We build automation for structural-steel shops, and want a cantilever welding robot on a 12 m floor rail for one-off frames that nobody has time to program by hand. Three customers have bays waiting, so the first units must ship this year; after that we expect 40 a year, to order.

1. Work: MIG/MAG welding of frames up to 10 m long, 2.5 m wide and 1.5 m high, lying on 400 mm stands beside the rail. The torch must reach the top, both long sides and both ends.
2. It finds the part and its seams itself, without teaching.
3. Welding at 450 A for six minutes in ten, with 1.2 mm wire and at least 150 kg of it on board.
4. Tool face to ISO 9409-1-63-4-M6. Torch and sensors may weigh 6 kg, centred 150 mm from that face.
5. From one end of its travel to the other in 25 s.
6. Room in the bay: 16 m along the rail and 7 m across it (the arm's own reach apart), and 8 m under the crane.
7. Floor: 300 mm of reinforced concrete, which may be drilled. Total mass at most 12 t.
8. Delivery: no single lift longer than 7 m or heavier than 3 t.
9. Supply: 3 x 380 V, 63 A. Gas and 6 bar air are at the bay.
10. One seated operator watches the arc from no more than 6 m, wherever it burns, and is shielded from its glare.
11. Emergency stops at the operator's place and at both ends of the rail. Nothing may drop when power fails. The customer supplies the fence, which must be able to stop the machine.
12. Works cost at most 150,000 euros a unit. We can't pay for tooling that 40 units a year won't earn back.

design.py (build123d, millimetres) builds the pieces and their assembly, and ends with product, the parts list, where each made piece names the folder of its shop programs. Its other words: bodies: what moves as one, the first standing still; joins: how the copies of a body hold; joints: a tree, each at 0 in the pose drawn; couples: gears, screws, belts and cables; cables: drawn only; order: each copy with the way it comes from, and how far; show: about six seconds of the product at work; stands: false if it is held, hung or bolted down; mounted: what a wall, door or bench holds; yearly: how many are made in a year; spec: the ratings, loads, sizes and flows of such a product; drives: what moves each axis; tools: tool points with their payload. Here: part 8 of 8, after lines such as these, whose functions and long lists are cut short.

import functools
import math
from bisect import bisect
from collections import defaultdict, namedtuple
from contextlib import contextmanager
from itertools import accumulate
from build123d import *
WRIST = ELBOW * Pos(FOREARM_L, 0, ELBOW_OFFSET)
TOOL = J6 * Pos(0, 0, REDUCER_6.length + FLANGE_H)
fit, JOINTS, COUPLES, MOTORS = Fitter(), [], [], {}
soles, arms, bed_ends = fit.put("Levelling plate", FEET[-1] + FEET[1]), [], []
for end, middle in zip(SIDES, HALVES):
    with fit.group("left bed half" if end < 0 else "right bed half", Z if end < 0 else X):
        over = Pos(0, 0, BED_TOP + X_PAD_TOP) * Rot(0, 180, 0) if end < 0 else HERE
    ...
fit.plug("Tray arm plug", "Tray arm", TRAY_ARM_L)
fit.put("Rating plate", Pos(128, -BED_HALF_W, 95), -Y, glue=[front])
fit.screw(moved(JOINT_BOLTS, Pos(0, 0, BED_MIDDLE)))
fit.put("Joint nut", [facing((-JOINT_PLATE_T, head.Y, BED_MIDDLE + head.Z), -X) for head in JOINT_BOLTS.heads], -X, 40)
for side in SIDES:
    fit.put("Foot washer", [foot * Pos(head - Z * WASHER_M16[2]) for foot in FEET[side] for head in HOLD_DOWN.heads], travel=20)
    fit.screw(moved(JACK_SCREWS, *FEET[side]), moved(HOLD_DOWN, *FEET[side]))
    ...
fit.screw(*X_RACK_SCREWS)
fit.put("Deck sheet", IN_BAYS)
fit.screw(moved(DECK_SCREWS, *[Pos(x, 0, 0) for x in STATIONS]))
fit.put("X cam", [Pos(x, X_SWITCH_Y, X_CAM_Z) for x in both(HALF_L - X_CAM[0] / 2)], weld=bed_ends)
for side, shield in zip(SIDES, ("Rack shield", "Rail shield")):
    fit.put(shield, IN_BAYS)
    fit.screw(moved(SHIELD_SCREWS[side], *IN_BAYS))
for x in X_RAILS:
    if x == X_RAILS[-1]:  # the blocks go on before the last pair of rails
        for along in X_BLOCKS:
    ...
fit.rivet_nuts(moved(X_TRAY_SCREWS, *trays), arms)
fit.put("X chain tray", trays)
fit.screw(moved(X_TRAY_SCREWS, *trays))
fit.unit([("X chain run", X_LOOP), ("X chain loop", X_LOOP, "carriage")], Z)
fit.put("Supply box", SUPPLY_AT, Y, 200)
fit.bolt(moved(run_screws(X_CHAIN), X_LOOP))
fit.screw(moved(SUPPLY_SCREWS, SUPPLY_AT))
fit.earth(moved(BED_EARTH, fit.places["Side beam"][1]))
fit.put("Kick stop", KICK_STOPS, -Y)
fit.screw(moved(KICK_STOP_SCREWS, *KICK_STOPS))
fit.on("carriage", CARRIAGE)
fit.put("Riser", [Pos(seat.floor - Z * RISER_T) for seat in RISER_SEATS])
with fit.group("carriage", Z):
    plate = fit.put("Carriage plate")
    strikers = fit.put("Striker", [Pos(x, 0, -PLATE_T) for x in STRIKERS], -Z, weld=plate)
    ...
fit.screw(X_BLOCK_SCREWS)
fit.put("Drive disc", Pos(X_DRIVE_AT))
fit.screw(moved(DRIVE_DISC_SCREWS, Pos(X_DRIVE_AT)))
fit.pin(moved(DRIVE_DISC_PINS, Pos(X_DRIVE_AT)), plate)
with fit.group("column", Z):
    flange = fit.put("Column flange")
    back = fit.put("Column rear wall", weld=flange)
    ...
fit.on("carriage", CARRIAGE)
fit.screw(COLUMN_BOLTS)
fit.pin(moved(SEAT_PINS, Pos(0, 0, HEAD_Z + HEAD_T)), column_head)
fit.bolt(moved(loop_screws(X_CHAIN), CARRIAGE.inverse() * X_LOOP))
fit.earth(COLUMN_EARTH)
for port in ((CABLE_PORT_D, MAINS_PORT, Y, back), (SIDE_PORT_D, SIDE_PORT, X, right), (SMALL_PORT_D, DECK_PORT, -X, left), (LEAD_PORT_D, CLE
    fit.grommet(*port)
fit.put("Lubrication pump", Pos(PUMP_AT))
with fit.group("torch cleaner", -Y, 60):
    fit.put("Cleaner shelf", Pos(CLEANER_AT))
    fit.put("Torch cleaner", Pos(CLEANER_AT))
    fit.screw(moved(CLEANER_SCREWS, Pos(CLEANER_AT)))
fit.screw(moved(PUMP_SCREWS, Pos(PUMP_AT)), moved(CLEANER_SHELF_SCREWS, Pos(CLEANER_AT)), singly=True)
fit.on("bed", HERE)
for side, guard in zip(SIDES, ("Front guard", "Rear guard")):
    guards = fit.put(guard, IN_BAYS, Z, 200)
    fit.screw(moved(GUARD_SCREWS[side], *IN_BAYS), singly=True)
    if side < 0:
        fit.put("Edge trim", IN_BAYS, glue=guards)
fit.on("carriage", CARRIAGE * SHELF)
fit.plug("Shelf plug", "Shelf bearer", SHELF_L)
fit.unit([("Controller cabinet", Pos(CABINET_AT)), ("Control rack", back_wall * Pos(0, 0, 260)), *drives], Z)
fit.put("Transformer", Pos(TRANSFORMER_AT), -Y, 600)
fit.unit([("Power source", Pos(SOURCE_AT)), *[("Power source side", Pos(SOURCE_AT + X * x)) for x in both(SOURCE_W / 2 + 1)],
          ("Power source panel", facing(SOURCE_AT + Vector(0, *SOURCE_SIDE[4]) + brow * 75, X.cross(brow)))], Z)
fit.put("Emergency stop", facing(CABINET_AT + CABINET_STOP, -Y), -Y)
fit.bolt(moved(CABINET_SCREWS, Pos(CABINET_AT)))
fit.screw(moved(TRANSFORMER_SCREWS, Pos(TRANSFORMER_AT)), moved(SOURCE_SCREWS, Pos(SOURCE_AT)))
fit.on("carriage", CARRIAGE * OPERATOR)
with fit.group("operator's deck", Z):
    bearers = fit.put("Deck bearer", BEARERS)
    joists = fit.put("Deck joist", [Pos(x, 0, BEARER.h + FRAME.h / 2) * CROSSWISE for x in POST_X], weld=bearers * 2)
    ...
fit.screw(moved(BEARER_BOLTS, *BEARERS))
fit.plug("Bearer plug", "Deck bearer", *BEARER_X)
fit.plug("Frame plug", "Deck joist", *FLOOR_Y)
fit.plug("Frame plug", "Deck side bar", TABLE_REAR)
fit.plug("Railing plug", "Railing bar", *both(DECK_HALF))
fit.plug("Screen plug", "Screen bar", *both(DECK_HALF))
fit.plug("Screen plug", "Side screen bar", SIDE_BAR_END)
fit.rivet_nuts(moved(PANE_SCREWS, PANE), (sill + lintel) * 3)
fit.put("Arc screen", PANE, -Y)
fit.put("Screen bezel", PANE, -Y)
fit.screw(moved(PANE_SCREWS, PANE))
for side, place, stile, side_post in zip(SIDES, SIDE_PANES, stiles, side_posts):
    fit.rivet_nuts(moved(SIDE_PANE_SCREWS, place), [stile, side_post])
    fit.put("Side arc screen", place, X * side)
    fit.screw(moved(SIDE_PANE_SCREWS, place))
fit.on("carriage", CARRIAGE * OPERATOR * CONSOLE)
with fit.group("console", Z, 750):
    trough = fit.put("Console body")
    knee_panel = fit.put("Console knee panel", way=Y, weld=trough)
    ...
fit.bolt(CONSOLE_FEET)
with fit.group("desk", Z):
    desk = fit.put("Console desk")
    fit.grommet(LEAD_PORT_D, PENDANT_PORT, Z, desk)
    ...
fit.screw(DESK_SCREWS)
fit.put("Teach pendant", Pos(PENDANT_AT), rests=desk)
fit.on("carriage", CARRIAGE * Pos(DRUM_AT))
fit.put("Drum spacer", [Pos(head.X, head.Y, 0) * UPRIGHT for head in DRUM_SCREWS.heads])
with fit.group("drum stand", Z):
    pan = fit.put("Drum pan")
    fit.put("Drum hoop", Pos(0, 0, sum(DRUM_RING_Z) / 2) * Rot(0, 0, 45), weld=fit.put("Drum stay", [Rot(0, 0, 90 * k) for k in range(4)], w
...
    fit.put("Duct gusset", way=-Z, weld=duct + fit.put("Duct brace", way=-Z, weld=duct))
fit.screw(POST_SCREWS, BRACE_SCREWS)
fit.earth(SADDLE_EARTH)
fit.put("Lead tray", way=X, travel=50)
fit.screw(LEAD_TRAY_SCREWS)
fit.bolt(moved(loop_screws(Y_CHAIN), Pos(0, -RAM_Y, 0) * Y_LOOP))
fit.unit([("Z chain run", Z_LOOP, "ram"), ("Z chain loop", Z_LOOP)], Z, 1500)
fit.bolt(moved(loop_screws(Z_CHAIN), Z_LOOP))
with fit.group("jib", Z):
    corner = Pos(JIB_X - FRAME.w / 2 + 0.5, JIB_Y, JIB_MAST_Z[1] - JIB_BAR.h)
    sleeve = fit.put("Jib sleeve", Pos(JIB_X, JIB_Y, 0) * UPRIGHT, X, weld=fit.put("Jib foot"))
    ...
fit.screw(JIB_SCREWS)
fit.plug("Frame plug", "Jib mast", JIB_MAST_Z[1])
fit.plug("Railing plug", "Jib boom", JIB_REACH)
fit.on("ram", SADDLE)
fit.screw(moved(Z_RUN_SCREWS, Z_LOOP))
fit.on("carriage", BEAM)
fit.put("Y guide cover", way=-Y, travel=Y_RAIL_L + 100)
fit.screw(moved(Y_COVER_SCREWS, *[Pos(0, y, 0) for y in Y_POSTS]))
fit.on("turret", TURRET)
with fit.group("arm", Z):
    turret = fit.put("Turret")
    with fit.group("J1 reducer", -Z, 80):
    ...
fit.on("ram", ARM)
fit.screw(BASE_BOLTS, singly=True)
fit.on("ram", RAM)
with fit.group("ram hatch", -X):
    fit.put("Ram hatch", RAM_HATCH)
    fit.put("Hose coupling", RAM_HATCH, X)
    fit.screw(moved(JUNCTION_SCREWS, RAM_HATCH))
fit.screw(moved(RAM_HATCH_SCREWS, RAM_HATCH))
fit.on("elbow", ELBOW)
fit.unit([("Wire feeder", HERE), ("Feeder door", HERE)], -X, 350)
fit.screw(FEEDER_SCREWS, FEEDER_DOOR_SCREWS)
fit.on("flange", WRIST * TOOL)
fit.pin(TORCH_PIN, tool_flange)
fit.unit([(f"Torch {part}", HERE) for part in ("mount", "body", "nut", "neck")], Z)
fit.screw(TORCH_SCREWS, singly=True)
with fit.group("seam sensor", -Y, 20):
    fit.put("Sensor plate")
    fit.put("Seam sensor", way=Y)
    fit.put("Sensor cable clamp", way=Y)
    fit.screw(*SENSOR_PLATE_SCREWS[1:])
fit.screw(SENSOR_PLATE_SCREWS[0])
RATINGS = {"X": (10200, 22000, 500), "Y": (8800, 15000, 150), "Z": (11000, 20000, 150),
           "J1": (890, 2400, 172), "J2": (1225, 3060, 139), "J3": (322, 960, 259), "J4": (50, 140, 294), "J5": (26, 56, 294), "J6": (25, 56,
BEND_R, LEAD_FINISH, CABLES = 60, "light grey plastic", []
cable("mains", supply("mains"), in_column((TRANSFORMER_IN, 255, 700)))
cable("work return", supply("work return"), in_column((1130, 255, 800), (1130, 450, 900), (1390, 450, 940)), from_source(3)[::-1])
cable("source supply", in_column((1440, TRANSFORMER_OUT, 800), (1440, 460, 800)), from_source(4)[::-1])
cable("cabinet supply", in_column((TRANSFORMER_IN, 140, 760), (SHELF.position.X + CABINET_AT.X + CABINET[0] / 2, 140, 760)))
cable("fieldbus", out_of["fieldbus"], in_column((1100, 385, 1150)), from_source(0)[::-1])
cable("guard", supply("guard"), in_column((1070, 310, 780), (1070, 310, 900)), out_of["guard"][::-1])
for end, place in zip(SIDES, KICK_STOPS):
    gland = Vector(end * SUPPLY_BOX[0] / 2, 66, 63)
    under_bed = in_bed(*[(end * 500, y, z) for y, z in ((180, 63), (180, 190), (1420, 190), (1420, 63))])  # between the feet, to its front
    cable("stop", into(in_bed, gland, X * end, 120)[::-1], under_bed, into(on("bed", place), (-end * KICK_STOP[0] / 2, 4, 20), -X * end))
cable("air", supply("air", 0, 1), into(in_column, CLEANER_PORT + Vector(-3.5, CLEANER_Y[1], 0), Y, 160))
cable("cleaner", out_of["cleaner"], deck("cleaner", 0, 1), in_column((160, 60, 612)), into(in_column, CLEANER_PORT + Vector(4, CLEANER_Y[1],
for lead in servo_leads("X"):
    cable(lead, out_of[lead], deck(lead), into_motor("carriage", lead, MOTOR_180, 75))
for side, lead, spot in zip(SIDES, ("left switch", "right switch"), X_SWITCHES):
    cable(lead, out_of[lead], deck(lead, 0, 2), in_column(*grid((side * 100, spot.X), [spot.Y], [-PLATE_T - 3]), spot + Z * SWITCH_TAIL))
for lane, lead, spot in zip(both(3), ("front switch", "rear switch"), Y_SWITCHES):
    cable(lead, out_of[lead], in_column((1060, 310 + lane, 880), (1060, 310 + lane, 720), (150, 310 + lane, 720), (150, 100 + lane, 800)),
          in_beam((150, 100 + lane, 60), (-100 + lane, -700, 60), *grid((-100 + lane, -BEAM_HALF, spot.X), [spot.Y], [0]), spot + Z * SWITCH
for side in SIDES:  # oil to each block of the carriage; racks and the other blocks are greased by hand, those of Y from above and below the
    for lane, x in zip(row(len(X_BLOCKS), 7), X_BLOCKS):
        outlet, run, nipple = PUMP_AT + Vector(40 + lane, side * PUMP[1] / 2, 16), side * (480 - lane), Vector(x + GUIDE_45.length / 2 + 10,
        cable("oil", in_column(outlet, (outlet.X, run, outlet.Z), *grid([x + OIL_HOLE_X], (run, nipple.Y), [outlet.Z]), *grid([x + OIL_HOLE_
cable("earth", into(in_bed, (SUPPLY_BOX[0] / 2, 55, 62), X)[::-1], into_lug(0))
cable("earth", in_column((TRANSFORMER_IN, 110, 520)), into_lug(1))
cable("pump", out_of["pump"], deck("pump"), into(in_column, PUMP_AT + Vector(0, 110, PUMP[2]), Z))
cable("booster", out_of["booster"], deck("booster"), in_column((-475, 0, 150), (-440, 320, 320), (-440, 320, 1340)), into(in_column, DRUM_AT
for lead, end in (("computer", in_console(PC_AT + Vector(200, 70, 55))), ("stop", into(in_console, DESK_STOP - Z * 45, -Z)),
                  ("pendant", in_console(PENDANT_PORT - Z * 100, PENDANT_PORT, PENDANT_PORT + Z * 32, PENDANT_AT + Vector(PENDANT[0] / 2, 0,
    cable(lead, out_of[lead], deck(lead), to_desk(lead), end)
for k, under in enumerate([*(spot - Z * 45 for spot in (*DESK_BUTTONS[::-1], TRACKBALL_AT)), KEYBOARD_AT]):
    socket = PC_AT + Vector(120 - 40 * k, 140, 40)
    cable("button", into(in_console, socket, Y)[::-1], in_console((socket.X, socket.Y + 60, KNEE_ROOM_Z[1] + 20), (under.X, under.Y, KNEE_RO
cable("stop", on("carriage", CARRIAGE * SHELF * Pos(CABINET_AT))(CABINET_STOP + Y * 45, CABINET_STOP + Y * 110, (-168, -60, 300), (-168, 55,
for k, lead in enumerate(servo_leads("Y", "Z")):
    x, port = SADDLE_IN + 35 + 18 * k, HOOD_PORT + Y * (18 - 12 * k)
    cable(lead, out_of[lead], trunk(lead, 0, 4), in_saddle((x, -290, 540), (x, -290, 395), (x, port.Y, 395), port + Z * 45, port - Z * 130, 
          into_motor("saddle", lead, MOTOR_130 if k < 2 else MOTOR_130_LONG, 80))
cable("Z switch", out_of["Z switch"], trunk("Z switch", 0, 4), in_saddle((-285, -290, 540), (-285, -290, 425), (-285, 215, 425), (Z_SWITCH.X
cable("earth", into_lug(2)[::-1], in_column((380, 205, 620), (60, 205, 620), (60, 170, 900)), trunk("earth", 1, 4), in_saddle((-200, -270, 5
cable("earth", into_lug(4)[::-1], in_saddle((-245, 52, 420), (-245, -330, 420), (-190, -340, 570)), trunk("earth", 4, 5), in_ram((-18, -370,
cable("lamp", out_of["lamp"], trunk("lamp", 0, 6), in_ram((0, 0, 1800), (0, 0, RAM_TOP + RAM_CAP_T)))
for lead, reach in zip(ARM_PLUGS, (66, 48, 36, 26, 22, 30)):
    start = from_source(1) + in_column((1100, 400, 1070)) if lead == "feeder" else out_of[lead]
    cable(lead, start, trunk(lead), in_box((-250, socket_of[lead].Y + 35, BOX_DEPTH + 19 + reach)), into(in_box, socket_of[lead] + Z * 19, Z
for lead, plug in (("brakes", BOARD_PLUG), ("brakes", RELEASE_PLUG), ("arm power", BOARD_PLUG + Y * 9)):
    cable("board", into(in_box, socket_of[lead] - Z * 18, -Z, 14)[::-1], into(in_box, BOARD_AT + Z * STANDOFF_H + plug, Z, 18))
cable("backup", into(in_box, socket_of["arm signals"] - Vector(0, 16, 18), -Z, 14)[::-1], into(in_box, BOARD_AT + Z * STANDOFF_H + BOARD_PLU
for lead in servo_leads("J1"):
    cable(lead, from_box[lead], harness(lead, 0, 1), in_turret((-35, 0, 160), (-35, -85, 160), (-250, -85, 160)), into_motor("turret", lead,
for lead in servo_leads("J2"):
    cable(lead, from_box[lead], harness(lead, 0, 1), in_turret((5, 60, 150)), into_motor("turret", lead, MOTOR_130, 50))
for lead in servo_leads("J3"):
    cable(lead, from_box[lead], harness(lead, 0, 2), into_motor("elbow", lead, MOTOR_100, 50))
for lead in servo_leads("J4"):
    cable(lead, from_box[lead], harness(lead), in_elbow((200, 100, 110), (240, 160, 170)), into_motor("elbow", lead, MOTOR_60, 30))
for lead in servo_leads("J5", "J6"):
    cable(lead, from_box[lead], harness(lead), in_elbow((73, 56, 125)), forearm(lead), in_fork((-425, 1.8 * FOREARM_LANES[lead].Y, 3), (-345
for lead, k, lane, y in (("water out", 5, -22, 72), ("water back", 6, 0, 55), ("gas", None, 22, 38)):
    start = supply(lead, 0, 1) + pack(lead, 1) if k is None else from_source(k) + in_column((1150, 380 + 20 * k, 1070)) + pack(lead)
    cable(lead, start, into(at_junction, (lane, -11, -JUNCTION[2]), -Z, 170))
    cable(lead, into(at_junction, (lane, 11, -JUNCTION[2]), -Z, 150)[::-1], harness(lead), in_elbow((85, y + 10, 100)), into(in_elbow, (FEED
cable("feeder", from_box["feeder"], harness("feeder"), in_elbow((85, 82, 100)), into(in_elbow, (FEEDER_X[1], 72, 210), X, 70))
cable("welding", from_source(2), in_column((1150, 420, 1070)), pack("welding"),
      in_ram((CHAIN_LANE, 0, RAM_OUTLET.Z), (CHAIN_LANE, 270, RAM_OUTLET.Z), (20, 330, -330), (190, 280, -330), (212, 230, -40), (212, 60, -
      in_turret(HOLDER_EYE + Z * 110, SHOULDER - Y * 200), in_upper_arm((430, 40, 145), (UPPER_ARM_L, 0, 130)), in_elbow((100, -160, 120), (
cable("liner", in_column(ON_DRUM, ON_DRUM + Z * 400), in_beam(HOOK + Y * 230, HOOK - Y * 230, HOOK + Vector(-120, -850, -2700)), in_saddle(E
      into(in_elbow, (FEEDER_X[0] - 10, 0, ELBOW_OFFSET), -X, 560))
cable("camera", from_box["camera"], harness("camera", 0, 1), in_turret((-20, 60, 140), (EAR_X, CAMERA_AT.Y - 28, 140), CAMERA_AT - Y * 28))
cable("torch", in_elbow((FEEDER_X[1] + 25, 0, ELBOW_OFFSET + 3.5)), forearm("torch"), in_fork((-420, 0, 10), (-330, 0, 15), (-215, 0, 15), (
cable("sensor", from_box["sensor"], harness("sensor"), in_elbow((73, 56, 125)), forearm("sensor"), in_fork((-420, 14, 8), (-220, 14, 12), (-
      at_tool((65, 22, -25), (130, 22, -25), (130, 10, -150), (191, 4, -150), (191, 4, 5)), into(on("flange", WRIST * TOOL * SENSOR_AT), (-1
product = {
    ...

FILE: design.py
    "tools": [{"on": "Tool flange-1", "at": (WRIST * TOOL).position, "payload_kg": 6}],
    # Supply rails
    #   3 x 380 V 63 A   shop -> supply box -> X chain -> main switch and fuses in the transformer's enclosure -> power source (40 A)
    #   earth            supply box -> bed, and in "mains" -> transformer -> column -> saddle -> ram, each conductor on a locked screw of its own; motors and cabinets by their own leads
    #   3 x 380 V 23 A   isolating transformer -> controller -> safety contactors -> nine servo drives
    #   24 V 20 A        control rack -> computer 3.8, booster 1.7, pump 1.5, cleaner 1, camera 0.8, pendant 0.4, sensor 0.3, lamp and switches 0.3, boards and contactors 2.5: 12.3 A
    #   24 V 10 A        brake supply, ahead of the contactors -> safety board -> nine brakes: 5 A
    #   3.6 V            lithium cell on the brake board -> "backup" (both poles) -> socket of "arm signals" -> the arm's six "encoder" leads: 0.2 mA when switched off
    #   14-39 V 500 A    at 60 % duty: power source -> "welding" (120 mm2) -> feeder -> "torch"; back from the work by the shop's lead to the supply box, then by "work return" (120 mm2)
    #   gas and water    supply box -> "gas" -> the feeder's valve -> "torch";  cooler -> "water out" -> feeder -> "torch" -> "water back" (bore 8: 0.25 bar at 1.5 l/min)
    # Drives (rated / peak A), each with an input for its "encoder" lead; a motor's brake lines run in its "power" lead
    #   X 5.5 kW 13 / 39 (4 mm2);  Y 2 kW 6 / 18, Z 3 kW 8 / 24 (2.5 mm2);  J1, J2 2 kW 6 / 18 (1.5 mm2);  J3 1 kW 3 / 9 (1 mm2);  J4 400 W 1.6 / 5, J5, J6 150 W 1 / 3 (0.5 mm2)
    #   J1 to J6 share "arm power" and "arm signals" as far as the connector box; "brakes" brings the arm's brake output and one release line an axis; "board" joins them to the brake board
    # Inputs and outputs of the control rack
    #   "stop": from the emergency stops on desk and cabinet, two NC channels each to the safety board, which drops both contactors, and with them drives, brakes and the arc's enable
    #   "guard": through the X chain, two channels each from the kick stops at the bed's ends, and from the gates, light curtains and stop posts of the site's fence; no automatic run while one is open
    #   "pendant": its stop, mode key and enabling switch; teaching runs at 250 mm/s at most, and one brake at a time can be released, only while the switch is held
    #   the safety board reads all nine encoders, and stops the drives before arm or torch come within 500 of the operator's screen and deck
    #   the five limit switches: PNP inputs;  "lamp", "pump", "booster", "cleaner": 24 V outputs
    #   "computer", "camera", "sensor": 24 V and Ethernet;  "fieldbus": to the power source, which runs the feeder and its gas valve by "feeder"
    "cables": CABLES,
    "order": fit.steps,
    "show": [
        {"move": {"X": -2400, "Y": 1400, "J1": -50, "J2": 15, "J5": 20}, "seconds": 2},
        {"move": {"Y": 700, "Z": -850, "J1": 15, "J2": 45, "J3": -60, "J4": 35, "J5": 45, "J6": 80}, "seconds": 1.5},
        {"move": {"X": -1200}, "seconds": 1.5, "steady": True},
        {"move": {"Y": 250, "J1": 45, "J4": -30, "J6": -150}, "seconds": 1.2},
        {"move": {axis: 0 for axis in RATINGS}, "seconds": 1.5}],
    "stands": False,
    "mounted": soles,  # anchored to the foundation
    "spec": {"grams": 10000000, "volts": 380},
}
